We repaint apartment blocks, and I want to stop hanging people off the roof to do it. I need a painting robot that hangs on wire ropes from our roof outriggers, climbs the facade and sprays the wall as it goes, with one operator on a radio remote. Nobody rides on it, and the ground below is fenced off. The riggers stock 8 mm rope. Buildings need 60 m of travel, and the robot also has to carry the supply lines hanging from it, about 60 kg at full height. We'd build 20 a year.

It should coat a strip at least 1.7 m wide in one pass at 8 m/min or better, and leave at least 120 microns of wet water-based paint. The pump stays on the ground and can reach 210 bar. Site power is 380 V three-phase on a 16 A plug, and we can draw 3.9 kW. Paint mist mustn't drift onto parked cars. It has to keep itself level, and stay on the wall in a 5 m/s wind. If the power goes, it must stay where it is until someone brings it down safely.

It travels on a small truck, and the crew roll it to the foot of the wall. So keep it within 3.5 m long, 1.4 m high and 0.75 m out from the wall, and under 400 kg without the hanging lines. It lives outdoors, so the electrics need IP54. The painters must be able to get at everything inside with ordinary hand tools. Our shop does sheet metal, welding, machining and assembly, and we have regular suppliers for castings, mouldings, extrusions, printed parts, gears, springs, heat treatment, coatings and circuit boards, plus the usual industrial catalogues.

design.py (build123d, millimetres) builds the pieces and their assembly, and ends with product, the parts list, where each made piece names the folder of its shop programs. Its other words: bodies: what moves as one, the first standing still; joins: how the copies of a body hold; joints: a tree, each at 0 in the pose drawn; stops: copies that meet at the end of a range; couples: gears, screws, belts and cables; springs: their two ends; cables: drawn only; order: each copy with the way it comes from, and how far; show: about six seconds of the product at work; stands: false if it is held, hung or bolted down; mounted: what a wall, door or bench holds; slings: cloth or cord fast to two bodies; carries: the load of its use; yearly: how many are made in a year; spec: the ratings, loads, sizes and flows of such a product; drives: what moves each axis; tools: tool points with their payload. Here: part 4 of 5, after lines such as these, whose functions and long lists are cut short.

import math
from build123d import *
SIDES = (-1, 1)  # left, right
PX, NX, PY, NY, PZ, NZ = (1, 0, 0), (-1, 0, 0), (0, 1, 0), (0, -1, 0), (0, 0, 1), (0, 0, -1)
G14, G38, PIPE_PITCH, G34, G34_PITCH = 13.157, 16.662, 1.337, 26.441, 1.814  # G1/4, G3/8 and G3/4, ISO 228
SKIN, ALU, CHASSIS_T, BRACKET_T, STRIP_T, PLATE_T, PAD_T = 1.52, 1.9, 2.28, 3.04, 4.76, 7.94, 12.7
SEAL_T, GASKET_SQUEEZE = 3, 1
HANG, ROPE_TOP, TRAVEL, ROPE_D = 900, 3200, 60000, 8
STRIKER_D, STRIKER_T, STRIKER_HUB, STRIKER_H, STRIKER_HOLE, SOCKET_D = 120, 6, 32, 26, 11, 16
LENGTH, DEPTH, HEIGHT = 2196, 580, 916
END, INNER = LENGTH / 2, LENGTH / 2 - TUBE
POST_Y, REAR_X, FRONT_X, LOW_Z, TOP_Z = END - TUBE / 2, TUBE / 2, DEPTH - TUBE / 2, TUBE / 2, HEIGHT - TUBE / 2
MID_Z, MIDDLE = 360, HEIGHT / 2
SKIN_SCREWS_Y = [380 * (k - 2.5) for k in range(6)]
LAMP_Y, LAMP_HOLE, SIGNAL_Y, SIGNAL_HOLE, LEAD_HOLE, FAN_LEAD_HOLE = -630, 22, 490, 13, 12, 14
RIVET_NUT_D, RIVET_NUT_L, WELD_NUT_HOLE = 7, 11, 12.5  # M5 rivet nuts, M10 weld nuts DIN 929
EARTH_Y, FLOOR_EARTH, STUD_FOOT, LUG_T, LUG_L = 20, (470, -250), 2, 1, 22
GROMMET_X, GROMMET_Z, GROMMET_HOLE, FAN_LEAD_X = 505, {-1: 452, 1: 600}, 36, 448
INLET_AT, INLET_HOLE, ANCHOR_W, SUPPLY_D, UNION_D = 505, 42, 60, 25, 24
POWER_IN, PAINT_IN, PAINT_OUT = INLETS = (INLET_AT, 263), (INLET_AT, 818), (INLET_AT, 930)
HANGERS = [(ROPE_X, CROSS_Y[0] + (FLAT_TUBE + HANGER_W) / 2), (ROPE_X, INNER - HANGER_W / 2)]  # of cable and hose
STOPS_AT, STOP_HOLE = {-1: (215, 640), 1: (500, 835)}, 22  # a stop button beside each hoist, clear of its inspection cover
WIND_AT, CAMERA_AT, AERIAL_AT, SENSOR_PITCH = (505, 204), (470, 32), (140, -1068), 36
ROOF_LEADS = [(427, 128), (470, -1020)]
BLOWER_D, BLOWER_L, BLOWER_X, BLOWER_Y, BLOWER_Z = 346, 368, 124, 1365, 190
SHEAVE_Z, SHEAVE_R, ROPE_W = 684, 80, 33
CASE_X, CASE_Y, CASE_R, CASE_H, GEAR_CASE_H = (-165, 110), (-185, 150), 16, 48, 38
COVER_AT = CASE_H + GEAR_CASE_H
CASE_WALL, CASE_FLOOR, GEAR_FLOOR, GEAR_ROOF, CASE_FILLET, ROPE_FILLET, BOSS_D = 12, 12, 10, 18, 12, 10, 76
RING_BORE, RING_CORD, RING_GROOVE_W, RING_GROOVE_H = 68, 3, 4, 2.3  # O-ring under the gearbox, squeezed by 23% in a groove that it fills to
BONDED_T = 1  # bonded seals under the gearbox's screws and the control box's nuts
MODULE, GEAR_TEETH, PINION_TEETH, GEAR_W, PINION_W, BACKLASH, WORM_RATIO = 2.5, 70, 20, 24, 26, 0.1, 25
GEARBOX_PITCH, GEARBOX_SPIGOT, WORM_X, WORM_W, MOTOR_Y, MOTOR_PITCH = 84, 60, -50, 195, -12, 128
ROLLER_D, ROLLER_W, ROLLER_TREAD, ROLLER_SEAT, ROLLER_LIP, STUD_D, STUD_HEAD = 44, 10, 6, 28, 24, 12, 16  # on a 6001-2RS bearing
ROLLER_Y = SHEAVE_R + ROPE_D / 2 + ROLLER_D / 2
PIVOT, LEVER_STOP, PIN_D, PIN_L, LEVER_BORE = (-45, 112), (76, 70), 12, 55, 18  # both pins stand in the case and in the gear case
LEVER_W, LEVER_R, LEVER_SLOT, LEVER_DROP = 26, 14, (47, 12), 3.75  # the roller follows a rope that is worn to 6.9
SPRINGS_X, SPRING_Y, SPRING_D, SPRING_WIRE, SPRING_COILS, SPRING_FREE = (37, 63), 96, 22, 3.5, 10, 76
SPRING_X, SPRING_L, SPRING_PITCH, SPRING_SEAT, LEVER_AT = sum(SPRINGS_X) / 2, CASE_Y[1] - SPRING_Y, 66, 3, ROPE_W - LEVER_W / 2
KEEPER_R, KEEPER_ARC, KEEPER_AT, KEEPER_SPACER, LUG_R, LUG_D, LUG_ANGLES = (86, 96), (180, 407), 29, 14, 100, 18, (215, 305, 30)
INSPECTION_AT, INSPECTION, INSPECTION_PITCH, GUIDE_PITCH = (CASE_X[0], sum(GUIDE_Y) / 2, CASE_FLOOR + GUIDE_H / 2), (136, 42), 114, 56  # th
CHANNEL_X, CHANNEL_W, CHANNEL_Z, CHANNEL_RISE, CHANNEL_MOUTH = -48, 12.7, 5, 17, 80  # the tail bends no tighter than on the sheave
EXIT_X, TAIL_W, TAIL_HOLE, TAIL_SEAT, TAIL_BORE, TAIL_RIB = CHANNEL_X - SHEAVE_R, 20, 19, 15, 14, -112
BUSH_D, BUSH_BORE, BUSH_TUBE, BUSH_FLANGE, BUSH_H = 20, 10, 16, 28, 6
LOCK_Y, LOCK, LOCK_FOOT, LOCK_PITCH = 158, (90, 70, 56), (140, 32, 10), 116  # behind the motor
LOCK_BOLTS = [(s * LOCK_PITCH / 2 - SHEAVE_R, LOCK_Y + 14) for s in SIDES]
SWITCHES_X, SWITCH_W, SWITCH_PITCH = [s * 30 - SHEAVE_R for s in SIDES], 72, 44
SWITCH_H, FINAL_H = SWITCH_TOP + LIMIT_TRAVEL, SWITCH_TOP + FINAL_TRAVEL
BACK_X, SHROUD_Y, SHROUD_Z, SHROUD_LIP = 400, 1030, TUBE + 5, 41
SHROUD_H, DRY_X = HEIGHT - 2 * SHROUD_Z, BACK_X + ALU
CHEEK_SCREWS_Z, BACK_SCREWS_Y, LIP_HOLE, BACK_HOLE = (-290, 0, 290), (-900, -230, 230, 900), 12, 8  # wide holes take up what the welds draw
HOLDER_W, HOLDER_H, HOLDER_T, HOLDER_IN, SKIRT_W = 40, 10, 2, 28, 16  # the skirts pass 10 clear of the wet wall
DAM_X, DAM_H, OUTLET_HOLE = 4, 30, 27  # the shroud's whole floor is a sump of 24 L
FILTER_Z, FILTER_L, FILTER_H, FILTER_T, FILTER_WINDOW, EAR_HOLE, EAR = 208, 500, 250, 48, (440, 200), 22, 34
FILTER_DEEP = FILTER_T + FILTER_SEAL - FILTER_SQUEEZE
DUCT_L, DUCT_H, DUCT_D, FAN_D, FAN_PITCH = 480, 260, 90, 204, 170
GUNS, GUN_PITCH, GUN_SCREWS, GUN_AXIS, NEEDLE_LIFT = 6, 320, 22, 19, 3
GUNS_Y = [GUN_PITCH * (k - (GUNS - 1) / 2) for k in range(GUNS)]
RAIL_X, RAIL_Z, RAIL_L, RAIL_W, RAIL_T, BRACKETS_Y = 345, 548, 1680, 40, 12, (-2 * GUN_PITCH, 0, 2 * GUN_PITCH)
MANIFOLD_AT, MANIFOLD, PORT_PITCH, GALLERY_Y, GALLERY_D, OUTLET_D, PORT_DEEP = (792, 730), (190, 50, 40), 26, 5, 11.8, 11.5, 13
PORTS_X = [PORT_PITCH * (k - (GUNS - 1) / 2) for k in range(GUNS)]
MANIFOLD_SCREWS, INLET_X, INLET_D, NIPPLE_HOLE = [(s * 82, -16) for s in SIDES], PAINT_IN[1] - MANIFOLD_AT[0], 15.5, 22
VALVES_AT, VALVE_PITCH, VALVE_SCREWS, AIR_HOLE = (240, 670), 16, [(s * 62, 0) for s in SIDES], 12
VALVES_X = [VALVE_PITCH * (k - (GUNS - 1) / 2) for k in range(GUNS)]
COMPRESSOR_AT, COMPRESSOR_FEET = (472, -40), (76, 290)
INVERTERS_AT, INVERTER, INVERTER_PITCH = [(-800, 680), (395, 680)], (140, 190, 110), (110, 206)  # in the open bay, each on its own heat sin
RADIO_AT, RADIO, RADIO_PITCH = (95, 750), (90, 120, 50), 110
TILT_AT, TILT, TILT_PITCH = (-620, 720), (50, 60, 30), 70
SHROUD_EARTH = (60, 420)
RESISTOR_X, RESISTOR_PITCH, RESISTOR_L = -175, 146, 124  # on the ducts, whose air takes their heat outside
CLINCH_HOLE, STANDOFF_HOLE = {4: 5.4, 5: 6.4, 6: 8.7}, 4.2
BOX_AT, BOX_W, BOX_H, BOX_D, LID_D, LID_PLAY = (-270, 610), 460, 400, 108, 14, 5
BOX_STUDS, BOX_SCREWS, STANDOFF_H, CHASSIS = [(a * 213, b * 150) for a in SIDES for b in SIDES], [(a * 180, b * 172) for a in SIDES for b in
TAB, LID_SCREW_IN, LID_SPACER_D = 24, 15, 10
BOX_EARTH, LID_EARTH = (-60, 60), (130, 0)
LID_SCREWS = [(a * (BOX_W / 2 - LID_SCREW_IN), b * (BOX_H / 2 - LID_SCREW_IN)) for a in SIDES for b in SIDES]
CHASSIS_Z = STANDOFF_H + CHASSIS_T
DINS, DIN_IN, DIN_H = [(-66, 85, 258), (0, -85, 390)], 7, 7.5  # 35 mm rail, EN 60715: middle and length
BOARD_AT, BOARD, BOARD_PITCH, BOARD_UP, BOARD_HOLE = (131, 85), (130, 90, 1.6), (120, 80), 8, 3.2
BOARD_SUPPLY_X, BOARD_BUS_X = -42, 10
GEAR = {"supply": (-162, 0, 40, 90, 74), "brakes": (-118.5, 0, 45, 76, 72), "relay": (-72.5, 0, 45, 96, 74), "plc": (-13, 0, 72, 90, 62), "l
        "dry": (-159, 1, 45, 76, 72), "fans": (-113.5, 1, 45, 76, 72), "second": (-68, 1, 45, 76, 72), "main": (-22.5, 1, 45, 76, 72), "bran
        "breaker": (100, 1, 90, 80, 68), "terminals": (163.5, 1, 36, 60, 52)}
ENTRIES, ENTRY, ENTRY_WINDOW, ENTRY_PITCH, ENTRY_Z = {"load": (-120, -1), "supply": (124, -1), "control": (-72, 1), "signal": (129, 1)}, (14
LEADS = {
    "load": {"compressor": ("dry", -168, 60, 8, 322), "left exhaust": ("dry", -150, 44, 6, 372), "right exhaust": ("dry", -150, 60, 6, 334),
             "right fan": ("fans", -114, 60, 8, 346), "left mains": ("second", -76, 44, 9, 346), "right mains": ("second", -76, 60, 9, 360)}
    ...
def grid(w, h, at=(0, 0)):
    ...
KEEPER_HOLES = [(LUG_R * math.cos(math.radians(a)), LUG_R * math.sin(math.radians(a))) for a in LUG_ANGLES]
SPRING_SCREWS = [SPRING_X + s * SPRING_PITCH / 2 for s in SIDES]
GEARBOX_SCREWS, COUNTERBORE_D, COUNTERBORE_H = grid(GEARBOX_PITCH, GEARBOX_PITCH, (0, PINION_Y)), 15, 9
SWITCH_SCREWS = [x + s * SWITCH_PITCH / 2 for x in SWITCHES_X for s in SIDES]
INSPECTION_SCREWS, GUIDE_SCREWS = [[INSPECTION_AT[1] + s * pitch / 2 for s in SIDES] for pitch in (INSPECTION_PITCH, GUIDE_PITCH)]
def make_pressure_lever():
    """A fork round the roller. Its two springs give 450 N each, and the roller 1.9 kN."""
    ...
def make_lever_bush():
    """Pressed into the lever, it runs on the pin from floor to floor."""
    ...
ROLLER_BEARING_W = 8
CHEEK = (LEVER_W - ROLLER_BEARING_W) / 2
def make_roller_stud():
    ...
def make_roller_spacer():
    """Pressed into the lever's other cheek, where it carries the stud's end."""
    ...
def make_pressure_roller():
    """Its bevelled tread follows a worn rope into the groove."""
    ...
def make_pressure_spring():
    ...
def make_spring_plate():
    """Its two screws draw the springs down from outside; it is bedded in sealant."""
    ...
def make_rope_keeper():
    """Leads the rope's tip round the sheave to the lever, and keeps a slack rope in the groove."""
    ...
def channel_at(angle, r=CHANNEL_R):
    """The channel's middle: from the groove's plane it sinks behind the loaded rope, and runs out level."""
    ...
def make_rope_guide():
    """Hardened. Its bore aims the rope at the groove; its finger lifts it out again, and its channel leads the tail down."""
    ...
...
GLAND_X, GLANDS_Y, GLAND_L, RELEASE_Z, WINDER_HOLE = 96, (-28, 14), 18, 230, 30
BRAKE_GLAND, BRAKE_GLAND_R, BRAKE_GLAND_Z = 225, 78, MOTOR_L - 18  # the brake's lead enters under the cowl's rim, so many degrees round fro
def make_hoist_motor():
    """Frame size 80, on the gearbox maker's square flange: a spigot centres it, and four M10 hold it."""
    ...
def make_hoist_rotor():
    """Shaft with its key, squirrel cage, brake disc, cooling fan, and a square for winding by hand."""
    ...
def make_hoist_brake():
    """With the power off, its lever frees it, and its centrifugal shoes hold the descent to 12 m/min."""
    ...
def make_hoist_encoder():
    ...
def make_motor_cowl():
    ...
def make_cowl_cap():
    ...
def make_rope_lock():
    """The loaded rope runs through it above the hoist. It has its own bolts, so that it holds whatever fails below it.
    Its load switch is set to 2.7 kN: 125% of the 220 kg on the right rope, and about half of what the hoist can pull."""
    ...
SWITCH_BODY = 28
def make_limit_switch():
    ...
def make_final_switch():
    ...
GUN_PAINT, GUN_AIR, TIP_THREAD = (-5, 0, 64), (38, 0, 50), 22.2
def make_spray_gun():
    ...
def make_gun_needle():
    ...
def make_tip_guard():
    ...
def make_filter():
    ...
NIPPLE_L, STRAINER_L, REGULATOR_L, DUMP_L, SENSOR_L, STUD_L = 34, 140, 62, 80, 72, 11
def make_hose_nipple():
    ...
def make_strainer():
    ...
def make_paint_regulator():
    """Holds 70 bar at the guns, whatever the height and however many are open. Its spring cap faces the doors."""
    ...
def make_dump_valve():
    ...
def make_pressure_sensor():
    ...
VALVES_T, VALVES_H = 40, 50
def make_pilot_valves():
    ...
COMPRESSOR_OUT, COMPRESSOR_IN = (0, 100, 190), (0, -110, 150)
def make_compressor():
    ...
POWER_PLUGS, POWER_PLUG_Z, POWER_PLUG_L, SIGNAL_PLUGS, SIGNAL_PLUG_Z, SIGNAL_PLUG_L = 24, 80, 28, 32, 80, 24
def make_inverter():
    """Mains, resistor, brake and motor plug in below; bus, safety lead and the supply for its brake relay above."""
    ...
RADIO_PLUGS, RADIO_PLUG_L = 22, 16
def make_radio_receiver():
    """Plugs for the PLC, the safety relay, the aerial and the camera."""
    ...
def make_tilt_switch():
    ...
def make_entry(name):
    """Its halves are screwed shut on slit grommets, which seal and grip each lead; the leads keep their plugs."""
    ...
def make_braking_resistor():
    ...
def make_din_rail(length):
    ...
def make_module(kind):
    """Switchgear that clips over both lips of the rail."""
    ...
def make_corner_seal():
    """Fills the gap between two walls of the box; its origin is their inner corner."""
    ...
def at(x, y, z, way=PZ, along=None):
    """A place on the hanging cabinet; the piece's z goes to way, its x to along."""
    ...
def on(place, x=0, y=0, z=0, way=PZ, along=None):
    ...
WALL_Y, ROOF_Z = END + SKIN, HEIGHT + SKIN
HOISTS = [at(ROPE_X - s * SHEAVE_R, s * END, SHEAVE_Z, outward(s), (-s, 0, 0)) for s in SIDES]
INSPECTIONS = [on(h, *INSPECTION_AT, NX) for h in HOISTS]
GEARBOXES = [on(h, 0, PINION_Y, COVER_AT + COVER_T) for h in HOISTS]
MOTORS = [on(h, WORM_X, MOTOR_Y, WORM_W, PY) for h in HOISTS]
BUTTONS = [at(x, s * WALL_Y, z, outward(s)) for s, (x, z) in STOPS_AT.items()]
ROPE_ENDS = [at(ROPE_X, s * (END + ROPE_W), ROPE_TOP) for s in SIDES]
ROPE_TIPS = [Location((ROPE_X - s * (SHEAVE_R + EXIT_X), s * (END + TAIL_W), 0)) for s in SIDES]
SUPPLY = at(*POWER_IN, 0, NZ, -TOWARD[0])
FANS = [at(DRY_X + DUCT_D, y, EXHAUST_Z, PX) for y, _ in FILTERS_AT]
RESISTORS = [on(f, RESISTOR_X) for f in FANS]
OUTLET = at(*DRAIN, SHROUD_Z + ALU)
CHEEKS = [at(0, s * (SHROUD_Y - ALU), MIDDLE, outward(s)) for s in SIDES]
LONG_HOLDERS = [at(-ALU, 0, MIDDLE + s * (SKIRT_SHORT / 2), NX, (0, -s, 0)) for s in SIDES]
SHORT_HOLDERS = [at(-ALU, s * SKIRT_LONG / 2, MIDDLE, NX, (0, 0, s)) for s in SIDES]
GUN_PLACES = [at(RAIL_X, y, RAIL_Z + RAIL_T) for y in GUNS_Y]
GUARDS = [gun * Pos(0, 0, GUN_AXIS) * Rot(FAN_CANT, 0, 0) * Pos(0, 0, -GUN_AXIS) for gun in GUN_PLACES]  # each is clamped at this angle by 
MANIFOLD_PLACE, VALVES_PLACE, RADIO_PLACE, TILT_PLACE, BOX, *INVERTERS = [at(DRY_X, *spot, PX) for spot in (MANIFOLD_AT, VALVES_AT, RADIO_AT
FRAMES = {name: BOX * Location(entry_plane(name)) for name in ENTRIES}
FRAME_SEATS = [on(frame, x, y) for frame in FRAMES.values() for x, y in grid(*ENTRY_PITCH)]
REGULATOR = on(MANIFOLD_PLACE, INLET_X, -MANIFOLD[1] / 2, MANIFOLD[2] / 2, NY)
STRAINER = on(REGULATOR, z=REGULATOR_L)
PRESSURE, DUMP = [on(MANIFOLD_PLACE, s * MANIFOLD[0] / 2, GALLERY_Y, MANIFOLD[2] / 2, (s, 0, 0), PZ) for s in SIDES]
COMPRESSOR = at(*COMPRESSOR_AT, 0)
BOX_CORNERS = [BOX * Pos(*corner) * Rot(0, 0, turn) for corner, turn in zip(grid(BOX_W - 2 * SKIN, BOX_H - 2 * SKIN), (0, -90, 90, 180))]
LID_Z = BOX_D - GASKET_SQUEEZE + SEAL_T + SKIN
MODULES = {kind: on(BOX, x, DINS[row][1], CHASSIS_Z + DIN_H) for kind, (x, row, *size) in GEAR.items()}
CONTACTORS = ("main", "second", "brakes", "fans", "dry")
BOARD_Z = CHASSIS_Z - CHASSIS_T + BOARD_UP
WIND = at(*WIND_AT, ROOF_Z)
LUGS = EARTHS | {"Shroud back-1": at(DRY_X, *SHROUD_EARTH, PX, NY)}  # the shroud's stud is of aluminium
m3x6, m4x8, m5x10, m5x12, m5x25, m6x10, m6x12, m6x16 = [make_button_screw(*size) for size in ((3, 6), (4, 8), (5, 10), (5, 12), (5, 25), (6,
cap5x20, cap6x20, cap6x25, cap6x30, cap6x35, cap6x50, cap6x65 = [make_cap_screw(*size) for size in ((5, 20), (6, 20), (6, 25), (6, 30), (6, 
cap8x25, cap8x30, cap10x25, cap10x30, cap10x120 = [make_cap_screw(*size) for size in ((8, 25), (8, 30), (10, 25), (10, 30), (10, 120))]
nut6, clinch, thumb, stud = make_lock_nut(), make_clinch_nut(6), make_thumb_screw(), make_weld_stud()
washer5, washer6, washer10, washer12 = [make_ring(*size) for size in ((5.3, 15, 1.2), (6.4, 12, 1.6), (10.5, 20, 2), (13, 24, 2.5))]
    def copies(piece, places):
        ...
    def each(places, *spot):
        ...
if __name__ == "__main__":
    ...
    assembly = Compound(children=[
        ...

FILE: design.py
        *copies(make_worm_wheel(), GEARBOXES),  # Worm wheel
        *copies(make_worm(), MOTORS),  # Worm
        *copies(make_gearbox_ring(), each(GEARBOXES, 0, 0, RING_CORD / 2 - RING_GROOVE_H)),  # Gearbox O-ring
        *copies(make_ring(8.7, 14, BONDED_T), [on(h, x, y, COVER_AT + COUNTERBORE_H) for h in HOISTS for x, y in GEARBOX_SCREWS]),  # Gearbox screw seal
        *copies(cap8x25, [on(h, x, y, COVER_AT + COUNTERBORE_H, NZ) for h in HOISTS for x, y in GEARBOX_SCREWS]),  # Gearbox screw
        *copies(make_hoist_motor(), MOTORS),  # Hoist motor
        *copies(make_hoist_rotor(), MOTORS),  # Hoist rotor
        *copies(make_hoist_brake(), MOTORS),  # Hoist brake
        *copies(make_hoist_encoder(), MOTORS),  # Hoist encoder
        *copies(make_motor_cowl(), MOTORS),  # Motor cowl
        *copies(make_cowl_cap(), MOTORS),  # Cowl cap
        *copies(cap10x25, [on(m, x, y, MOTOR_FLANGE_T) for m in MOTORS for x, y in grid(MOTOR_PITCH, MOTOR_PITCH)]),  # Motor screw
        *copies(make_pressure_lever(), each(HOISTS, 0, 0, LEVER_AT)),  # Pressure lever
        *copies(make_lever_bush(), each(HOISTS, *PIVOT, LEVER_AT)),  # Lever bush
        *copies(make_dowel(PIN_D, PIN_L), [on(h, x, y) for h in HOISTS for x, y in (PIVOT, LEVER_STOP)]),  # Lever pin
        *copies(make_roller_stud(), each(HOISTS, 0, ROLLER_Y, LEVER_AT)),  # Roller stud
        *copies(make_roller_spacer(), each(HOISTS, 0, ROLLER_Y, LEVER_AT + LEVER_W - CHEEK)),  # Roller spacer
        *copies(make_ring(STUD_D, 17.1, ROLLER_BEARING_W), each(HOISTS, 0, ROLLER_Y, LEVER_AT + CHEEK)),  # Roller bearing inner
        *copies(make_ring(17.7, ROLLER_SEAT, ROLLER_BEARING_W), each(HOISTS, 0, ROLLER_Y, LEVER_AT + CHEEK)),  # Roller bearing outer
        *copies(make_pressure_roller(), each(HOISTS, 0, ROLLER_Y, ROPE_W - ROLLER_W / 2)),  # Pressure roller
        *copies(make_pressure_spring(), [on(h, x, SPRING_Y, ROPE_W, PY) for h in HOISTS for x in SPRINGS_X]),  # Pressure spring
        *copies(make_spring_plate(), each(HOISTS, SPRING_X, CASE_Y[1], ROPE_W, PY)),  # Spring plate
        *copies(cap6x30, [on(h, x, CASE_Y[1] + STRIP_T, ROPE_W, PY) for h in HOISTS for x in SPRING_SCREWS]),  # Spring screw
        *copies(make_rope_keeper(), each(HOISTS, 0, 0, KEEPER_AT)),  # Rope keeper
        *copies(make_ring(6.4, KEEPER_SPACER, KEEPER_AT - CASE_FLOOR), [on(h, x, y, CASE_FLOOR) for h in HOISTS for x, y in KEEPER_HOLES]),  # Keeper spacer
        *copies(cap6x35, [on(h, x, y, KEEPER_AT + PLATE_T) for h in HOISTS for x, y in KEEPER_HOLES]),  # Keeper screw
        *copies(make_rope_guide(), each(HOISTS, 0, 0, CASE_FLOOR)),  # Rope guide
        *copies(make_inspection_cover(), INSPECTIONS),  # Inspection cover
        *copies(cap6x20, [on(cover, y - INSPECTION_AT[1], 0, PLATE_T) for cover in INSPECTIONS for y in GUIDE_SCREWS]),  # Guide screw
        *copies(cap6x20, [on(cover, y - INSPECTION_AT[1], 0, PLATE_T) for cover in INSPECTIONS for y in INSPECTION_SCREWS]),  # Inspection screw
        *copies(make_rope_bush(), each(HOISTS, -SHEAVE_R, CASE_Y[1], ROPE_W, PY)),  # Rope bush
        *copies(make_tail_bush(), each(HOISTS, EXIT_X, CASE_Y[0], TAIL_W, NY)),  # Tail bush
        *copies(make_rope_lock(), each(HOISTS, -SHEAVE_R, LOCK_Y)),  # Rope lock
        *copies(cap10x30, [on(h, x, y, LOCK_FOOT[2]) for h in HOISTS for x, y in LOCK_BOLTS]),  # Lock bolt
        *copies(make_limit_switch(), each(HOISTS, SWITCHES_X[0], CASE_Y[1], SWITCH_W, PY)),  # Limit switch
        *copies(make_final_switch(), each(HOISTS, SWITCHES_X[1], CASE_Y[1], SWITCH_W, PY)),  # Final switch

        *copies(m5x12, [on(h, x, CASE_Y[1] + 3, SWITCH_W, PY) for h in HOISTS for x in SWITCH_SCREWS]),  # Switch screw
        # shroud
        at(BACK_X, 0, 0, PX) * make_shroud_back(),  # Shroud back-1
        at(0, 0, HEIGHT - SHROUD_Z - ALU) * make_shroud_plate(),  # Shroud plate-1
        at(0, 0, SHROUD_Z + ALU, NZ) * make_sump_plate(),  # Sump plate-1
        at(DAM_X, 0, SHROUD_Z + ALU, PX) * make_sump_dam(),  # Sump dam-1
        OUTLET * make_sump_outlet(),  # Sump outlet-1
        on(OUTLET, 0, 0, -ALU, NZ) * make_thin_nut(G34, 32, 7),  # Outlet nut-1
        OUTLET * make_outlet_cap(),  # Outlet cap-1
        *copies(make_shroud_cheek(), CHEEKS),  # Shroud cheek
        *copies(make_duct(), [on(f, way=NZ) for f in FANS]),  # Duct
        *copies(clinch, [at(DRY_X, y, z, PX) for y, z in FILTER_SCREWS + BRACKET_SCREWS]),  # Wet side nut
        *copies(clinch, [at(BACK_X, y, z, NX) for y, z in DRY_SCREWS]),  # Dry side nut
        *copies(clinch, [on(f, x, y, -ALU, NZ) for f in FANS for x, y in DUCT_SCREWS]),  # Duct nut
        *copies(washer5, [at(BACK_X, y, MID_Z, NX) for y in BACK_SCREWS_Y]),  # Back washer
        *copies(m5x12, [at(BACK_X - 1.2, y, MID_Z, NX) for y in BACK_SCREWS_Y]),  # Back screw
        *copies(make_long_skirt_holder(), LONG_HOLDERS),  # Long skirt holder
        *copies(make_short_skirt_holder(), SHORT_HOLDERS),  # Short skirt holder
        *copies(make_long_skirt(), each(LONG_HOLDERS, 0, -SEAL_T, HOLDER_T + SKIRT_W, PY)),  # Long skirt
        *copies(make_short_skirt(), each(SHORT_HOLDERS, 0, -SEAL_T, HOLDER_T + SKIRT_W, PY)),  # Short skirt
        *copies(m5x12, [on(h, x, HOLDER_IN, HOLDER_T) for h in LONG_HOLDERS for x in SKIN_SCREWS_Y]),  # Shroud screw
        *copies(m5x12, [on(h, x, HOLDER_IN, HOLDER_T) for h in SHORT_HOLDERS for x in CHEEK_SCREWS_Z]),  # Shroud screw
        *copies(make_filter_gasket(), [at(BACK_X, y, z, NX) for y, z in FILTERS_AT]),  # Filter gasket
        *copies(make_filter(), [at(BACK_X - FILTER_DEEP + FILTER_T, y, z, NX) for y, z in FILTERS_AT]),  # Filter
        *copies(make_filter_frame(), [at(BACK_X - FILTER_DEEP - ALU, y, z, PX) for y, z in FILTERS_AT]),  # Filter frame
        *copies(thumb, [at(BACK_X - ALU, y, z, NX) for y, z in FILTER_SCREWS]),  # Filter screw
        *copies(make_exhaust_fan(), FANS),  # Exhaust fan
        *copies(make_exhaust_impeller(), each(FANS, 0, 0, 40)),  # Exhaust impeller
        *copies(make_exhaust_guard(), each(FANS, 0, 0, FAN_L - 3)),  # Exhaust guard
        *copies(m6x12, [on(f, x, y, FAN_FLANGE) for f in FANS for x, y in grid(FAN_PITCH, FAN_PITCH)]),  # Fan screw
        # paint and air
        *copies(make_rail_bracket(), [at(BACK_X, y, RAIL_Z, NZ, NY) for y in BRACKETS_Y]),  # Rail bracket
        *copies(m6x12, [at(BACK_X - BRACKET_T, y, z, NX) for y, z in BRACKET_SCREWS]),  # Bracket screw
        at(RAIL_X, 0, RAIL_Z + RAIL_T / 2) * make_gun_rail(),  # Gun rail-1
        *copies(cap6x25, [at(RAIL_X, y, RAIL_Z + RAIL_T) for y in BRACKETS_Y]),  # Rail screw
        *copies(nut6, [at(RAIL_X, y, RAIL_Z - BRACKET_T, NZ) for y in BRACKETS_Y]),  # Rail nut
        *copies(make_spray_gun(), GUN_PLACES),  # Spray gun
        *copies(make_gun_needle(), GUN_PLACES),  # Gun needle
        *copies(make_tip_guard(), GUARDS),  # Tip guard
        *copies(cap5x20, [on(g, 0, s * GUN_SCREWS / 2, -RAIL_T, NZ) for g in GUN_PLACES for s in SIDES]),  # Gun screw
        MANIFOLD_PLACE * make_manifold(),  # Manifold-1
        *copies(make_hose_nipple(), [on(MANIFOLD_PLACE, x, GALLERY_Y, 0, NZ) for x in PORTS_X]),  # Hose nipple
        REGULATOR * make_paint_regulator(),  # Paint regulator-1
        STRAINER * make_strainer(),  # Strainer-1
        DUMP * make_dump_valve(),  # Dump valve-1
        PRESSURE * make_pressure_sensor(),  # Pressure sensor-1
        *copies(cap6x50, [on(MANIFOLD_PLACE, x, y, MANIFOLD[2]) for x, y in MANIFOLD_SCREWS] + [on(VALVES_PLACE, x, y, VALVES_T) for x, y in VALVE_SCREWS]),  # Block screw
        VALVES_PLACE * make_pilot_valves(),  # Pilot valves-1
        COMPRESSOR * make_compressor(),  # Compressor-1
        *copies(m5x10, [on(COMPRESSOR, x, y, -SKIN, NZ) for x, y in grid(*COMPRESSOR_FEET)]),  # Compressor screw
        # electrics
        *copies(make_inverter(), INVERTERS),  # Inverter
        RADIO_PLACE * make_radio_receiver(),  # Radio receiver-1
        TILT_PLACE * make_tilt_switch(),  # Tilt switch-1
        *copies(m6x12, [at(DRY_X + 4, y, z, PX) for y, z in UNIT_SCREWS]),  # Unit screw
        *copies(make_braking_resistor(), RESISTORS),  # Braking resistor
        *copies(m6x12, [on(f, x, y, 3) for f in FANS for x, y in RESISTOR_SCREWS]),  # Resistor screw
        BOX * make_control_box(),  # Control box-1
        *copies(make_clinch_stud(), [on(BOX, x, y, -ALU) for x, y in BOX_STUDS]),  # Box stud
        *copies(make_ring(6.7, 11, BONDED_T), [on(BOX, x, y, SKIN) for x, y in BOX_STUDS]),  # Box seal
        *copies(nut6, [on(BOX, x, y, SKIN + BONDED_T) for x, y in BOX_STUDS]),  # Box nut
        *copies(make_lid_tab(), each(BOX_CORNERS, 0, 0, BOX_D - STRIP_T)),  # Lid tab
        *copies(make_corner_seal(), BOX_CORNERS),  # Corner seal
        FRAMES["load"] * make_entry("load"),  # Load entry-1
        FRAMES["supply"] * make_entry("supply"),  # Supply entry-1
        FRAMES["control"] * make_entry("control"),  # Control entry-1
        FRAMES["signal"] * make_entry("signal"),  # Signal entry-1
        *copies(make_clinch_nut(5), each(FRAME_SEATS, 0, 0, -SKIN, NZ)),  # Entry nut
        *copies(m5x25, each(FRAME_SEATS, 0, 0, ENTRY[2])),  # Entry screw
        *copies(make_ring(6, CLINCH_HOLE[6], STANDOFF_H), [on(BOX, x, y) for x, y in BOX_SCREWS]),  # Chassis standoff
        on(BOX, 0, 0, STANDOFF_H) * make_chassis(),  # Chassis-1
        *copies(m6x10, [on(BOX, x, y, CHASSIS_Z) for x, y in BOX_SCREWS]),  # Chassis screw
        on(BOX, *DINS[0][:2], CHASSIS_Z) * make_din_rail(DINS[0][2]),  # Upper DIN rail-1
        on(BOX, *DINS[1][:2], CHASSIS_Z) * make_din_rail(DINS[1][2]),  # Lower DIN rail-1
        *copies(make_clinch_nut(4), [on(BOX, x, y, STANDOFF_H, NZ) for x, y in DIN_SCREWS]),  # Chassis nut
        *copies(m4x8, [on(BOX, x, y, CHASSIS_Z + 1) for x, y in DIN_SCREWS]),  # DIN rail screw
        MODULES["supply"] * make_module("supply"),  # Power supply-1
        MODULES["plc"] * make_module("plc"),  # PLC-1
        MODULES["relay"] * make_module("relay"),  # Safety relay-1
        MODULES["level"] * make_module("level"),  # Inclinometer-1
        *copies(make_module("main"), [MODULES[kind] for kind in CONTACTORS]),  # Contactor
        MODULES["breaker"] * make_module("breaker"),  # Leakage breaker-1
        MODULES["branch"] * make_module("branch"),  # Branch breaker-1
        MODULES["terminals"] * make_module("terminals"),  # Terminal block-1
        *copies(make_ring(3, STANDOFF_HOLE, BOARD_UP), [on(BOX, x, y, CHASSIS_Z - CHASSIS_T) for x, y in grid(*BOARD_PITCH, BOARD_AT)]),  # Board standoff
        on(BOX, *BOARD_AT, BOARD_Z) * make_gun_board(),  # Gun board-1
        *copies(m3x6, [on(BOX, x, y, BOARD_Z + BOARD[2]) for x, y in grid(*BOARD_PITCH, BOARD_AT)]),  # Board screw
        on(BOX, 0, 0, LID_Z, NZ, NX) * make_box_lid(),  # Box lid-1
        on(BOX, 0, 0, BOX_D - GASKET_SQUEEZE) * make_lid_gasket(),  # Lid gasket-1
        *copies(make_ring(5.3, LID_SPACER_D, SEAL_T - GASKET_SQUEEZE), [on(BOX, x, y, BOX_D) for x, y in LID_SCREWS]),  # Lid spacer
        *copies(m5x12, [on(BOX, x, y, LID_Z) for x, y in LID_SCREWS]),  # Lid screw
    ])


# ---------------------------------------------------------------- cables, hoses and ropes
def point(place, x=0, y=0, z=0):
    return (place * Pos(x, y, z)).position


def listed(v):
    return [round(c, 3) for c in v]


def heading(place, way):
    return listed(point(place, *way) - point(place))


def cab(x, y, z):
    return Vector(x, y, z + HANG)


def run(d, finish, *corners, bend=None, ground=False):
    """A cable along straight runs, rounded at each corner; with ground, it starts on the floor."""
    through = [["rigging" if ground else "cabinet", listed(corners[0]), listed((corners[1] - corners[0]).normalized())]]
    for k in range(1, len(corners) - 1):
        before, after = corners[k] - corners[k - 1], corners[k + 1] - corners[k]
        room = min(before.length / (1 + (k > 1)), after.length / (1 + (k < len(corners) - 2))) - 0.5
        reach = min((bend or 3.5 * d) * math.tan(math.radians(before.get_angle(after)) / 2), room)
        through.append(["cabinet", listed(corners[k] - before.normalized() * reach), listed(before.normalized())])
        if reach > 1:
            through.append(["cabinet", listed(corners[k] + after.normalized() * reach), listed(after.normalized())])
    through.append(["cabinet", listed(corners[-1]), listed((corners[-1] - corners[-2]).normalized())])
    return {"d": d, "finish": finish, "through": through}


def rope(hoist, top, tip):
    """Down through lock, bush and guide, three quarters round the sheave, and out along the guide's channel."""
    turn, tail = [(math.cos(a), math.sin(a)) for a in (math.radians(45 * k) for k in range(4, 11))], lambda a: channel_at(a, SHEAVE_R) + Vector(0, 0, CASE_FLOOR)
    way = [((-SHEAVE_R, LOCK_Y + LOCK[1], ROPE_W), NY)] + [((SHEAVE_R * c, SHEAVE_R * s, ROPE_W), (-s, c, 0)) for c, s in turn] + [((CHANNEL_X / 2, SHEAVE_R, ROPE_W), NX)]
    way += [(tail(a), (tail(a + 1) - tail(a - 1)).normalized()) for a in range(90, 181, 30)] + [((EXIT_X, CASE_Y[0] - BUSH_H, TAIL_W), NY)]
    return {"d": ROPE_D, "finish": "zinc steel", "through": [["rigging", listed(point(top)), NZ], *(["cabinet", listed(point(hoist, *p)), heading(hoist, w)] for p, w in way), ["rigging", listed(point(tip, z=TIP_L)), NZ]]}


def terminal(kind, x, edge, z):
    """On the lower or upper face of a device in the box, in the box's own x and z."""
    if kind == "board":
        return Vector(x, BOARD_AT[1] + edge * (BOARD[1] / 2 - 2), BOARD_Z + 8)
    _, row, _, height, _ = GEAR[kind]
    return Vector(x, DINS[row][1] + edge * height / 2, z)


def link(a, b, lane, d=3, colour="red"):
    """A wire or sheathed lead in the box, between two terminals along a lane."""
    return run(d, colour + " plastic", *(point(BOX, *p) for p in (a, (a.X, lane, a.Z), (b.X, lane, b.Z), b)))


def lead(name, *way, finish="black rubber"):
    """From its device through its entry frame to its level. There each stop of the way may be a y, further along the bay."""
    frame = next(frame for frame, leads in LEADS.items() if name in leads)
    (kind, x, z, d, level), edge = LEADS[frame][name], ENTRIES[frame][1]
    start = terminal(kind, x, edge, z)
    over_board = [start + Vector(0, 16, 0), (x, BOX_H / 2 - 25, z)] * (kind == "board")
    return run(d, finish, *(point(BOX, *p) for p in (start, *over_board)), cab(DRY_X + z, BOX_AT[0] + x, level), *(p if isinstance(p, Vector) else cab(DRY_X + z, p, level) for p in way))


def level_of(name):
    return next(leads[name][4] for leads in LEADS.values() if name in leads)


def down_to(name, end):
    """The last of a lead's way: aside at its level, and straight to a plug."""
    return [end.Y - math.copysign(70, end.Y - BOX_AT[0]), cab(end.X, end.Y, level_of(name)), end]


def through_wall(side, name, inside, outside):
    """Side by side in the end wall's grommet."""
    dx, dz = {"motor": (-6, -4), "brake": (5, -8), "limits": (8, 2), "fan": (-3, 9)}[name]
    return [cab(GROMMET_X + dx, side * y, GROMMET_Z[side] + dz) for y in (END - inside, END + outside)]


def over_drum(side):
    """Over the top of the end fan's drum to its switch box."""
    x, r = BLOWER_X + 285, BLOWER_R + 24
    return [*(cab(x, side * (BLOWER_Y + r * math.cos(math.radians(a))), BLOWER_Z + r * math.sin(math.radians(a))) for a in (95, 60, 25)), cab(x, side * (BLOWER_Y + BLOWER_R + 16), BLOWER_Z + 22)]


def hoist_leads(side):
    k, hand = side > 0, HANDS[side > 0]
    hoist = lambda *points: [point(HOISTS[k], *p) for p in points]
    at_level = lambda p, z: cab(p.X, p.Y, z)
    mains, to_resistor, to_brake, to_motor = [point(INVERTERS[k], side * (n - 1.5) * POWER_PLUGS, -INVERTER[1] / 2 - POWER_PLUG_L, POWER_PLUG_Z) for n in range(4)]
    bus, safety, brake_supply = [point(INVERTERS[k], n * SIGNAL_PLUGS, INVERTER[1] / 2 + SIGNAL_PLUG_L, SIGNAL_PLUG_Z) for n in (-1, 0, 1)]

    # Motor and brake leads climb side by side past the gearbox; the right hoist's terminal box faces the wall, so its leads first pass under the case
    gland_x, gland_y, gland_z = WORM_X + GLAND_X, MOTOR_Y + TERMINAL_Z - GLAND_L, WORM_W - GLANDS_Y[0]
    up_to_motor = hoist(*([(-190, -225, 110), (CASE_X[1], -225, 130)] if k else [(86, -208, 122)]), (94, -90, 170), (92, -20, gland_z - 20), (gland_x, 0, gland_z), (gland_x, gland_y, gland_z))
    round_motor = [point(MOTORS[k], *Vector(r, 0, z).rotate(Axis.Z, turn)) for r, turn, z in ((114, 318, 52), (84, 280, 120), (98, 250, 152), (104, BRAKE_GLAND, BRAKE_GLAND_Z + 6), (BRAKE_GLAND_R, BRAKE_GLAND, BRAKE_GLAND_Z + 6))]
    up_to_brake = hoist(*([(-190, -240, 96), (CASE_X[1] + 16, -240, 122)] if k else [(98, -210, 122)]), (106, -90, 174), (102, -20, gland_z)) + round_motor

    motor, brake, limits = through_wall(side, "motor", 90, 50 + 20 * k), through_wall(side, "brake", 70 + 10 * k, 50), through_wall(side, "limits", 50, 34)
    edge, top = CASE_X[1] + 10 if side < 0 else CASE_X[0] - 10, LOCK_Y + LOCK[1] - 14
    past_case = [(edge - 63, -34, 34), (edge, -10, 62), (edge, CASE_Y[1], 62)] if k else [(edge, CASE_Y[0] - 20, 34)]  # on the right, clear of the inspection cover
    lock_side, switch_y = -SHEAVE_R - side * LOCK[0] / 2, CASE_Y[1] + 40
    resistor, button = point(RESISTORS[k], 18, RESISTOR_L / 2, 18), point(BUTTONS[k], z=-SKIN - 38)
    behind_shroud = [at_level(button + Vector(DRY_X + 44 - button.X, 20, 0), STOPS_AT[side][1]), button + Vector(0, 20, 0)] if side < 0 else [at_level(button - Vector(0, 30, 0), level_of("right stop")), button - Vector(0, 30, 0)]
    return [
        lead(f"{hand} mains", *down_to(f"{hand} mains", mains)),
        lead(f"{hand} bus", *down_to(f"{hand} bus", bus), finish="grey plastic"),
        lead(f"{hand} torque off and direction", *down_to(f"{hand} torque off and direction", safety), finish="yellow plastic"),
        lead(f"{hand} brake", *down_to(f"{hand} brake", brake_supply)),
        run(6, "white rubber", to_resistor, at_level(to_resistor, 430), at_level(resistor, 330), resistor),
        run(12, "black rubber", to_motor, at_level(to_motor, 490 if k else GROMMET_Z[side] - 4), *[cab(to_motor.X, 890, 490)] * k, *motor, *up_to_motor),
        run(6, "black rubber", to_brake, at_level(to_brake, 470 if k else 428), cab(to_brake.X + 18 * k, side * 910, 470 if k else 428), *brake, *up_to_brake),
        lead(f"{hand} limits", side * (END - 130 - 60 * k), at_level(limits[0], level_of(f"{hand} limits")), *limits, *hoist(*past_case, (edge, top, 34), (lock_side, top, 34))),
        lead(f"{hand} stop", button.Y - side * (20 + 80 * k), *behind_shroud, button, finish="yellow plastic"),
        *(run(5, "black rubber", *hoist((-SHEAVE_R + s * LOCK[0] / 2, switch_y, 40), (-SHEAVE_R + s * 66, switch_y, 40), (-SHEAVE_R + s * 66, switch_y, SWITCH_W), (x + s * SWITCH_BODY / 2, switch_y, SWITCH_W)), bend=15)
          for s, x in zip(SIDES, SWITCHES_X)),
    ]


def gun_lines():
    """The nearer a gun, the nearer the shroud's back its lines run; only the paint hose of the gun beside the manifold runs farthest from it."""
    lines, port_z, air_z, beyond = [], MANIFOLD_AT[1] + GALLERY_Y, VALVES_AT[1], sum(y > VALVES_AT[0] for y in GUNS_Y)
    for k, gun in enumerate(GUN_PLACES):
        paint, air, port = point(gun, *GUN_PAINT), point(gun, *GUN_AIR), (GUNS - 2 - k) % GUNS
        y, x = MANIFOLD_AT[0] + PORTS_X[port], DRY_X - NIPPLE_L - 38 - 11 * port - 24 * (port == GUNS - 1)
        way = [cab(x, paint.Y, port_z), paint + Vector(0, 0, 30)] if port < GUNS - 1 else [cab(x, paint.Y, air_z), cab(paint.X, paint.Y, air_z)]
        lines.append(run(10, "red rubber", cab(DRY_X - NIPPLE_L, y, port_z), cab(x, y, port_z), *way, paint))
        lane = GUNS - beyond - 1 - k if k < GUNS - beyond else k - GUNS + beyond
        y, x = VALVES_AT[0] + VALVES_X[lane if k < GUNS - beyond else -1 - lane], DRY_X - 32 - 6.5 * lane
        lines.append(run(6, "blue plastic", cab(DRY_X - 12, y, air_z), cab(x, y, air_z), cab(x, air.Y, air_z), air + Vector(0, 0, 20), air))
    return lines


def to_lug(host):
    return [point(LUGS[host], LUG_L + run_in, 0, STUD_FOOT + 3) for run_in in (22, 0)]


def radio_plug(n):
    return point(RADIO_PLACE, (n - 1.5) * RADIO_PLUGS, RADIO[1] / 2 + RADIO_PLUG_L, RADIO[2] / 2)


HANDS, LOOP_Z = ("left", "right"), -100
DUMP_BEND, SENSOR_BEND = point(DUMP, z=DUMP_L + 38), point(PRESSURE, z=SENSOR_L + 24)
CABLES = [
    *(rope(*parts) for parts in zip(HOISTS, ROPE_ENDS, ROPE_TIPS)),
    run(16, "black rubber", Vector(*HANGERS[0], 0), cab(*HANGERS[0], -PLUG_Z), point(SUPPLY, PLUG_ARM, 0, PLUG_Z), ground=True),
    run(14, "red rubber", Vector(*HANGERS[1], 0), cab(*HANGERS[1], LOOP_Z), cab(*PAINT_IN, LOOP_Z), cab(*PAINT_IN, -UNION_L), ground=True),
    run(14, "red rubber", cab(*PAINT_IN, UNION_L), cab(*PAINT_IN, 380), point(STRAINER, z=STRAINER_L + 70), point(STRAINER, z=STRAINER_L)),
    run(10, "red rubber", point(DUMP, z=DUMP_L), DUMP_BEND, cab(DUMP_BEND.X, DUMP_BEND.Y, 470), cab(*PAINT_OUT, 260), cab(*PAINT_OUT, UNION_L)),
    run(8, "blue plastic", *(point(COMPRESSOR, dx, COMPRESSOR_OUT[1], z) for dx, z in ((0, COMPRESSOR_OUT[2]), (0, 240), (14, 300), (14, 420))), point(VALVES_PLACE, 0, -120, 20), point(VALVES_PLACE, 0, -VALVES_H / 2, 20)),
    *gun_lines(),
    lead("power", POWER_IN[1] - 130, cab(*POWER_IN, level_of("power")), cab(*POWER_IN, BULKHEAD_THREAD)),
    *hoist_leads(-1), *hoist_leads(1),
    lead("left fan", cab(FAN_LEAD_X, -WALL_Y - 60, MID_Z), *over_drum(-1)),
    lead("right fan", 860, cab(DRY_X + 60, 860, GROMMET_Z[1]), *through_wall(1, "fan", 130, 110), *over_drum(1)),
    *(lead(f"{hand} exhaust", *down_to(f"{hand} exhaust", point(fan, 0, FAN_D / 2, 28))) for hand, fan in zip(HANDS, FANS)),
    lead("compressor", *down_to("compressor", point(COMPRESSOR, *COMPRESSOR_IN))),
    lead("frame earth", EARTH_Y - 80, *to_lug("Bulkhead rail-1"), finish="green plastic"),
    lead("shroud earth", SHROUD_EARTH[0] - 110, *to_lug("Shroud back-1"), finish="green plastic"),
    lead("floor earth", FLOOR_EARTH[1], to_lug("Floor-1")[0] + Vector(0, 0, 80), *to_lug("Floor-1"), finish="green plastic"),
    *(lead(name, y, cab(DEPTH - 30, y, TOP_Z)) for name, y in (("lamp", LAMP_Y), ("signal", SIGNAL_Y))),
    lead("valves", *down_to("valves", point(VALVES_PLACE, 0, VALVES_H / 2, 28)), finish="grey plastic"),
    lead("pressure", *down_to("pressure", SENSOR_BEND), point(PRESSURE, z=SENSOR_L), finish="grey plastic"),
    lead("wind", *down_to("wind", point(WIND))),
    lead("radio", *down_to("radio", radio_plug(0)), finish="grey plastic"),
    lead("radio stop and recovery", *down_to("radio stop and recovery", radio_plug(1)), finish="yellow plastic"),
    lead("tilt", *down_to("tilt", point(TILT_PLACE, 0, TILT[1] / 2 + SIGNAL_PLUG_L, TILT[2] / 2)), finish="yellow plastic"),
    run(5, "black rubber", cab(CAMERA_AT[0] + 35, CAMERA_AT[1], ROOF_Z + 46), cab(CAMERA_AT[0] + 75, CAMERA_AT[1] + 10, ROOF_Z + 40), cab(CAMERA_AT[0] + 60, ROOF_LEADS[0][1] - 40, ROOF_Z + 40), cab(*ROOF_LEADS[0], ROOF_Z + 40), radio_plug(3)),
    run(5, "black rubber", cab(AERIAL_AT[0] + 20, AERIAL_AT[1], ROOF_Z + 3), cab(ROOF_LEADS[1][0] - 90, ROOF_LEADS[1][1], ROOF_Z + 3), cab(*ROOF_LEADS[1], ROOF_Z + 30), cab(*ROOF_LEADS[1], TOP_Z),
        cab(radio_plug(2).X, ROOF_LEADS[1][1] + 60, TOP_Z), cab(radio_plug(2).X, radio_plug(2).Y, TOP_Z), radio_plug(2)),
    # in the box: mains, earth and 24 V
    link(terminal("terminals", 160, 1, 44), terminal("breaker", 104, 1, 44), -15, 8, "grey"),
    link(terminal("breaker", 85, -1, 44), terminal("main", -15, -1, 44), -160, 8, "grey"),
    link(terminal("main", -12, 1, 44), terminal("second", -68, 1, 44), -15, 8, "grey"),
    link(terminal("second", -55, -1, 30), terminal("branch", 27, -1, 30), -160, 6, "grey"),
    link(terminal("branch", 35, 1, 30), terminal("fans", -105, 1, 30), -15, 6, "grey"),
    link(terminal("fans", -122, 1, 30), terminal("dry", -168, 1, 30), -20, 6, "grey"),
    link(terminal("dry", -152, 1, 46), terminal("brakes", -110, -1, 46), 0, 5, "grey"),
    link(terminal("terminals", 174, 1, 53), terminal("supply", -170, -1, 53), 10, 5, "grey"),
    run(4, "green plastic", point(BOX, *terminal("terminals", 177, -1, 54)), point(BOX, 177, -140, 54), point(BOX, BOX_W / 2 - SKIN - STUD_FOOT - 3, -140, BOX_EARTH[1]), to_lug("Control box-1")[1]),
    run(4, "green plastic", point(MODULES["terminals"], 8, 0, GEAR["terminals"][4]), point(MODULES["terminals"], 8, 0, 76), point(BOX, 205, -40, 98), point(BOX, 200, LID_EARTH[1], LID_Z - SKIN - STUD_FOOT - 3), to_lug("Box lid-1")[1]),
    link(terminal("supply", -152, -1, 62), terminal("relay", -88, -1, 62), 20),
    link(terminal("relay", -58, -1, 62), terminal("plc", -36, -1, 62), 20),
    link(terminal("relay", -78, -1, 62), terminal("second", -56, 1, 62), -24),
    link(terminal("relay", -68, -1, 62), terminal("main", -30, 1, 62), -5),
    link(terminal("relay", -88, -1, 36), terminal("brakes", -128, -1, 36), 22),
    link(terminal("relay", -62, -1, 26), terminal("board", BOARD_AT[0] + BOARD_SUPPLY_X, -1, 0), 22),
    link(terminal("plc", 6, -1, 36), terminal("board", BOARD_AT[0] + BOARD_BUS_X, -1, 0), 12, colour="blue"),
    link(terminal("plc", 16, -1, 58), terminal("level", 38, -1, 58), 24, colour="blue"),
    link(terminal("plc", -26, -1, 38), terminal("fans", -96, 1, 38), -4),
    link(terminal("plc", -36, -1, 38), terminal("dry", -140, 1, 38), 4),
]


# ---------------------------------------------------------------- the product
def every(name, count, part=None, parts=2):
    """The copies of a piece, or one of so many equal parts of them."""
    names = [f"{name}-{k + 1}" for k in range(count)]
    return names if part is None else names[part * count // parts:(part + 1) * count // parts]


def nth(k, *names):
    return [f"{name}-{k + 1}" for name in names]


def put(names, way, travel=700):
    return {"put": [names] if isinstance(names, str) else names, "from": way, "travel": travel}


def lead_in(names, *moves):
    """Put in along several straight moves, given from the place outward."""
    return {"put": [names] if isinstance(names, str) else names, "path": moves}


def made(material, finish, *names):
    return {name: {"folder": name.lower().replace(" ", "_"), "material": material, "finish": finish} for name in names}


def standard(size, *names):
    """Button heads are stainless, other screws and nuts zinc flake coated. A screw without a lock nut gets medium thread lock,
    or a dry locking patch where it holds plastic."""
    finish = {"finish": "stainless steel" if size.startswith("ISO7380") else "zinc flake steel"} if " M" in size else {}
    return {name: {"bought": size, **finish} for name in names}


def unit(what, parts):
    """A bought unit: each part's finish, material, grams and threads."""
    return {name: {"bought": what, "finish": finish, "material": material, "grams": grams, **({"threads": threads} if threads else {})} for name, (finish, material, grams, *threads) in parts.items()}


def thread(male, d, pitch, start, way, length):
    return {"male": male, "d": d, "pitch": pitch, "from": list(start), "to": listed(Vector(start) + Vector(way) * length)}


def hinge(name, parent, place, axis=PZ, **more):
    return {"name": name, "type": "hinge", "on": parent, "moves": name, "at": listed(point(place)), "axis": heading(place, axis), **more}


YELLOW, CHARCOAL, ORANGE, GREY, STEEL, BRIGHT = "#f8b812 paint", "#3c3e44 paint", "#ee7624 paint", "#85878b paint", "mild steel S235", "zinc steel"
SHEET, ALLOY, LIGHT, BLACK = "steel DC01", "aluminium 6061-T6", "aluminium 5052-H32", "black plastic"
CLIMB_UP = ROPE_TOP - STRIKER_T - SHEAVE_Z - CASE_Y[1] - SWITCH_H
PER_DEGREE, RATIO = math.radians(SHEAVE_R), WORM_RATIO * GEAR_TEETH / PINION_TEETH
MOTOR_TORQUE, MOTOR_RPM, EFFICIENCY = 5, 1700, 0.74
DOORS = ["Left door-1", "Right door-1", "Left door-2", "Right door-2"]
PIPE_STUD = thread(True, G14, PIPE_PITCH, (0, 0, 0), NZ, STUD_L)

PIECES = {
    **made(STEEL, YELLOW, "Rear rail", "Front post", "Rear post", "Mullion", "End rail", "Lifting rail", "Floor bearer", "Bulkhead rail", "Door rail", "Latch post", "Left hoist plate", "Right hoist plate", "Caster pad", "Panel strip",
           "Large insert", "Small insert", "Anchor plate", "Hanger plate"),
    **made(STEEL, CHARCOAL, "Sill", "Header"),
    **made(SHEET, YELLOW, "Floor", "Roof", "Upper left wall", "Upper right wall", "Lower left wall", "Lower right wall", "Left door", "Right door", "Louvre panel", "Collar"),
    **made(SHEET, "light grey paint", "Control box", "Box lid", "Lid tab"),
    **made("galvanised steel DX51D", BRIGHT, "Chassis"),
    **made(STEEL, BRIGHT, "Latch cam", "Pinion washer", "Spring plate", "Rope keeper", "Inspection cover"),
    **made(LIGHT, "aluminium", "Shroud back", "Shroud plate", "Sump plate", "Sump dam", "Shroud cheek", "Duct", "Filter frame", "Rail bracket"),
    **made("aluminium 6063-T6", "aluminium", "Long skirt holder", "Short skirt holder", "Gun rail"),
    **made(ALLOY, "aluminium", "Manifold", "Striker", "Pressure lever"),
    **made(ALLOY, GREY, "Hoist case", "Gear case", "Hoist cover"),
    **made("stainless steel 303", "stainless steel", "Wheel sleeve", "Shaft spacer", "Roller stud", "Roller spacer"),
    **made("alloy steel 42CrMo4", "blackened steel", "Gear wheel", "Pinion"),
    **made("alloy steel 42CrMo4", "zinc flake steel", "Sheave shaft", "Sheave", "Pressure roller", "Rope guide"),
    **made("phosphor bronze", "bronze", "Rope bush", "Tail bush", "Lever bush"),
    **made("PA6", "#2f6fc0 plastic", "Wall wheel"),
    **made("stainless steel 304", "stainless steel", "Pressure spring"),
    **made("rubber EPDM", "black rubber", "Long skirt", "Short skirt"),
    **made("foam", "black rubber", "Lid gasket", "Filter gasket"),
    **made("FR4", "green", "Gun board"),
    **standard("ISO7380 M3x6", "Board screw"),
    **standard("ISO7380 M4x8", "Latch screw", "DIN rail screw"),

    **standard("ISO7380 M5x10", "Cam screw", "Sensor screw", "Compressor screw"),
    **standard("ISO7380 M5x12", "Floor screw", "Roof screw", "Wall screw", "Hinge screw", "Back screw", "Switch screw", "Shroud screw", "Lid screw", "Stay screw"),
    **standard("ISO7380 M5x25", "Entry screw"),
    **standard("ISO7380 M6x10", "Chassis screw"),
    **standard("ISO7380 M6x12", "Fan screw", "Bracket screw", "Resistor screw", "Unit screw"),
    **standard("ISO7380 M6x16", "Pinion screw"),
    **standard("ISO4762 M5x20", "Gun screw"),
    **standard("ISO4762 M6x20", "Guide screw", "Inspection screw"),
    **standard("ISO4762 M6x25", "Rail screw", "Cover screw"),
    **standard("ISO4762 M6x30", "Spring screw"),
    **standard("ISO4762 M6x35", "Keeper screw"),
    **standard("ISO4762 M6x50", "Block screw"),
    **standard("ISO4762 M6x65", "Case screw"),
    **standard("ISO4762 M8x25", "Gearbox screw"),
    **standard("ISO4762 M8x30", "Hub screw"),
    **standard("ISO4762 M10x25", "Motor screw"),
    **standard("ISO4762 M10x30", "Lock bolt"),
    **standard("ISO4762 M10x120", "Hoist bolt"),
    **standard("ISO4017 M8x20", "Blower bolt"),
    **standard("ISO4017 M10x16", "Caster bolt"),
    **standard("ISO4017 M12x110", "Wheel bolt"),
    **standard("ISO4026 M6x8", "Striker screw"),
    **standard("ISO7040 M6", "Rail nut", "Earth nut", "Stay nut", "Box nut"),
    **standard("ISO7089 M6", "Stud washer"),
    **standard("ISO7089 M10", "Hoist washer"),
    **standard("ISO7089 M12", "Wheel washer"),
    **standard("ISO2338 6x20", "Cover dowel"),
    **standard("ISO2338 10x20", "Seat dowel"),
    "Lever pin": {"bought": "ISO2338 12x55", "finish": "stainless steel"},
    **standard("CLINCH M6", "Wet side nut", "Dry side nut", "Duct nut"),
    **standard("CLINCH M5", "Entry nut"),
    **standard("CLINCH M4", "Chassis nut"),
    **standard("STANDOFF M3x8", "Board standoff"),
    **standard("STANDOFF M6x10", "Chassis standoff"),
    **standard("STUD M6x16", "Box stud"),
    **standard("BEARING 6205", "Sheave bearing inner", "Sheave bearing outer"),
    **standard("BEARING 6001", "Roller bearing inner", "Roller bearing outer"),
    **unit("radial shaft seal DIN 3760 AS 70 x 85 x 8, NBR", {"Lip seal": ("black rubber", "rubber NBR", 28)}),
    **unit("screw plug DIN 908 G1/4 with sealing ring", {"Oil plug": (BRIGHT, STEEL, 14, thread(True, G14, PIPE_PITCH, (0, 0, 0), NZ, 10))}),
    **unit("oil sight glass G1/4 with sealing ring", {"Sight glass": ("aluminium", ALLOY, 5, thread(True, G14, PIPE_PITCH, (0, 0, 0), NZ, 10))}),
    **unit("breather plug G1/4 with sealing ring, splash baffle and rain cap", {"Breather": (BRIGHT, STEEL, 28, thread(True, G14, PIPE_PITCH, (0, 0, 0), NZ, 10))}),
    "Gearbox O-ring": {"bought": f"ORING {RING_BORE}x{RING_CORD}", "material": "rubber NBR", "finish": "black rubber"},
    **unit("bonded seal 8.7 x 14 x 1, steel ring with NBR lip", {"Gearbox screw seal": (BRIGHT, STEEL, 0.6)}),
    **unit("knurled thumb screw DIN 464 M6x10 with locking patch", {name: ("stainless steel", "stainless steel 303", 28, thread(True, 6, 1, (0, 0, 0), NZ, 10)) for name in ("Panel screw", "Filter screw")}),
    **unit("eye bolt DIN 580 M12", {"Eye bolt": (BRIGHT, "steel C45", 170, thread(True, 12, 1.75, (0, 0, 0), NZ, EYE_SHANK))}),
    **unit("spacer 6.4 x 14 x 17", {"Keeper spacer": ("aluminium", ALLOY, 6)}),
    **unit("spacer 5.3 x 10 x 2", {"Lid spacer": ("stainless steel", "stainless steel 303", 1)}),
    **unit("large washer ISO 7093 M5", {name: ("stainless steel", "stainless steel 304", 1.5) for name in ("Cam washer", "Stay washer", "Back washer")}),
    **unit("bonded seal 6.7 x 11 x 1, steel ring with NBR lip", {"Box seal": (BRIGHT, STEEL, 0.4)}),
    **unit("weld nut DIN 929 M10", {"Hoist nut": (YELLOW, "cold-heading steel C10C", 10, thread(False, 10, 1.5, (0, 0, -1), PZ, 9))}),
    **unit("polyester webbing strap 20 mm with steel eyelets, 2 kN", {"Door stay": ("black fabric", "fabric", 14)}),
    **unit("grommet 36 x 28", {"Wall grommet": ("black rubber", "rubber EPDM", 6)}),
    **unit("sealing grommet 12 for a 5 mm cable in 1.5 sheet", {"Roof grommet": ("black rubber", "rubber EPDM", 1)}),
    **unit("grommet 12 x 6 for 2 sheet", {"Header grommet": ("black rubber", "rubber EPDM", 1)}),
    **unit("sleeve grommet 14 x 8 x 42", {"Lead bush": ("black rubber", "rubber EPDM", 6)}),
    **unit("blind rivet nut M5, flush head", {"Rivet nut": (BRIGHT, "cold-heading steel C10C", 1.6, thread(False, 5, 0.8, (0, 0, -3), NZ, RIVET_NUT_L - 3))}),
    **unit("flanged weld stud M6x12", {name: ("stainless steel", "stainless steel 304", 5, thread(True, 6, 1, (0, 0, STUD_FOOT), PZ, 12)) for name in ("Earth stud", "Stay stud")}),
    **unit("flanged weld stud M6x12, AlMg3", {"Shroud earth stud": ("aluminium", LIGHT, 2, thread(True, 6, 1, (0, 0, STUD_FOOT), PZ, 12))}),
    **unit("crimped ring terminal M6, 4 mm2", {"Earth lug": ("tin", "copper", 2)}),
    **unit("toothed lock washer DIN 6798 M6", {"Earth lock washer": (BRIGHT, "spring steel", 0.4)}),
    **unit("bead of polyurethane seam sealer", {"Corner seal": ("light grey rubber", "TPU", 2)}),
    **unit("power connector M25, five poles, 400 V 20 A, IP67, with an angled plug", {"Supply inlet": ("nickel", "brass C360", 70, thread(True, SUPPLY_D, 1.5, (0, 0, 0), NZ, BULKHEAD_THREAD)), "Supply plug": (BLACK, "PA6-GF30", 90)}),
    **unit("lock nut M25", {"Inlet nut": ("nickel", "brass C360", 12, thread(False, SUPPLY_D, 1.5, (0, 0, 0), PZ, 5))}),
    **unit("stainless mesh support grip for 13 to 17 mm, on a swivel stud M12, 2 kN", {"Mesh grip": ("stainless steel", "stainless steel 304", 110, thread(True, 12, 1.75, (0, 0, 0), NZ, GRIP_STUD))}),
    **unit("tank outlet G3/4 with flat seal", {"Sump outlet": ("grey plastic", "PP", 14, thread(True, G34, G34_PITCH, (0, 0, 0), NZ, OUTLET_L))}),
    **unit("back nut G3/4", {"Outlet nut": ("grey plastic", "PP", 3, thread(False, G34, G34_PITCH, (0, 0, 0), PZ, 7))}),
    **unit("cap G3/4 with flat seal", {"Outlet cap": ("grey plastic", "PP", 7, thread(False, G34, G34_PITCH, (0, 0, -CAP_AT), NZ, OUTLET_L - CAP_AT))}),
    **unit("bulkhead union M24 for 3/8 hose, 25 MPa", {"Paint union": ("stainless steel", "stainless steel 316", 240, thread(True, UNION_D, 1.5, (0, 0, 0), NZ, BULKHEAD_THREAD + 2))}),
    **unit("bulkhead lock nut M24", {"Union nut": ("stainless steel", "stainless steel 316", 24, thread(False, UNION_D, 1.5, (0, 0, 0), PZ, 7))}),
    **unit("swaged eye socket for 8 mm wire rope, 40 kN", {"Rope socket": (BRIGHT, "steel C45", 430)}),
    **unit("welded and tapered end of the 8 mm wire rope", {"Rope tip": (BRIGHT, "steel C45", 9)}),
    **unit("swivel castor 130 mm with side brake, 200 kg", {"Caster plate": (BRIGHT, STEEL, 480), "Caster fork": (BRIGHT, STEEL, 620), "Caster wheel": ("light grey plastic", "PA6", 260), "Caster tread": ("#b8323a rubber", "TPU", 200)}),
    **unit("concealed cabinet hinge, weld-on leaf", {"Hinge foot": (BRIGHT, STEEL, 45), "Hinge leaf": (YELLOW, STEEL, 50)}),
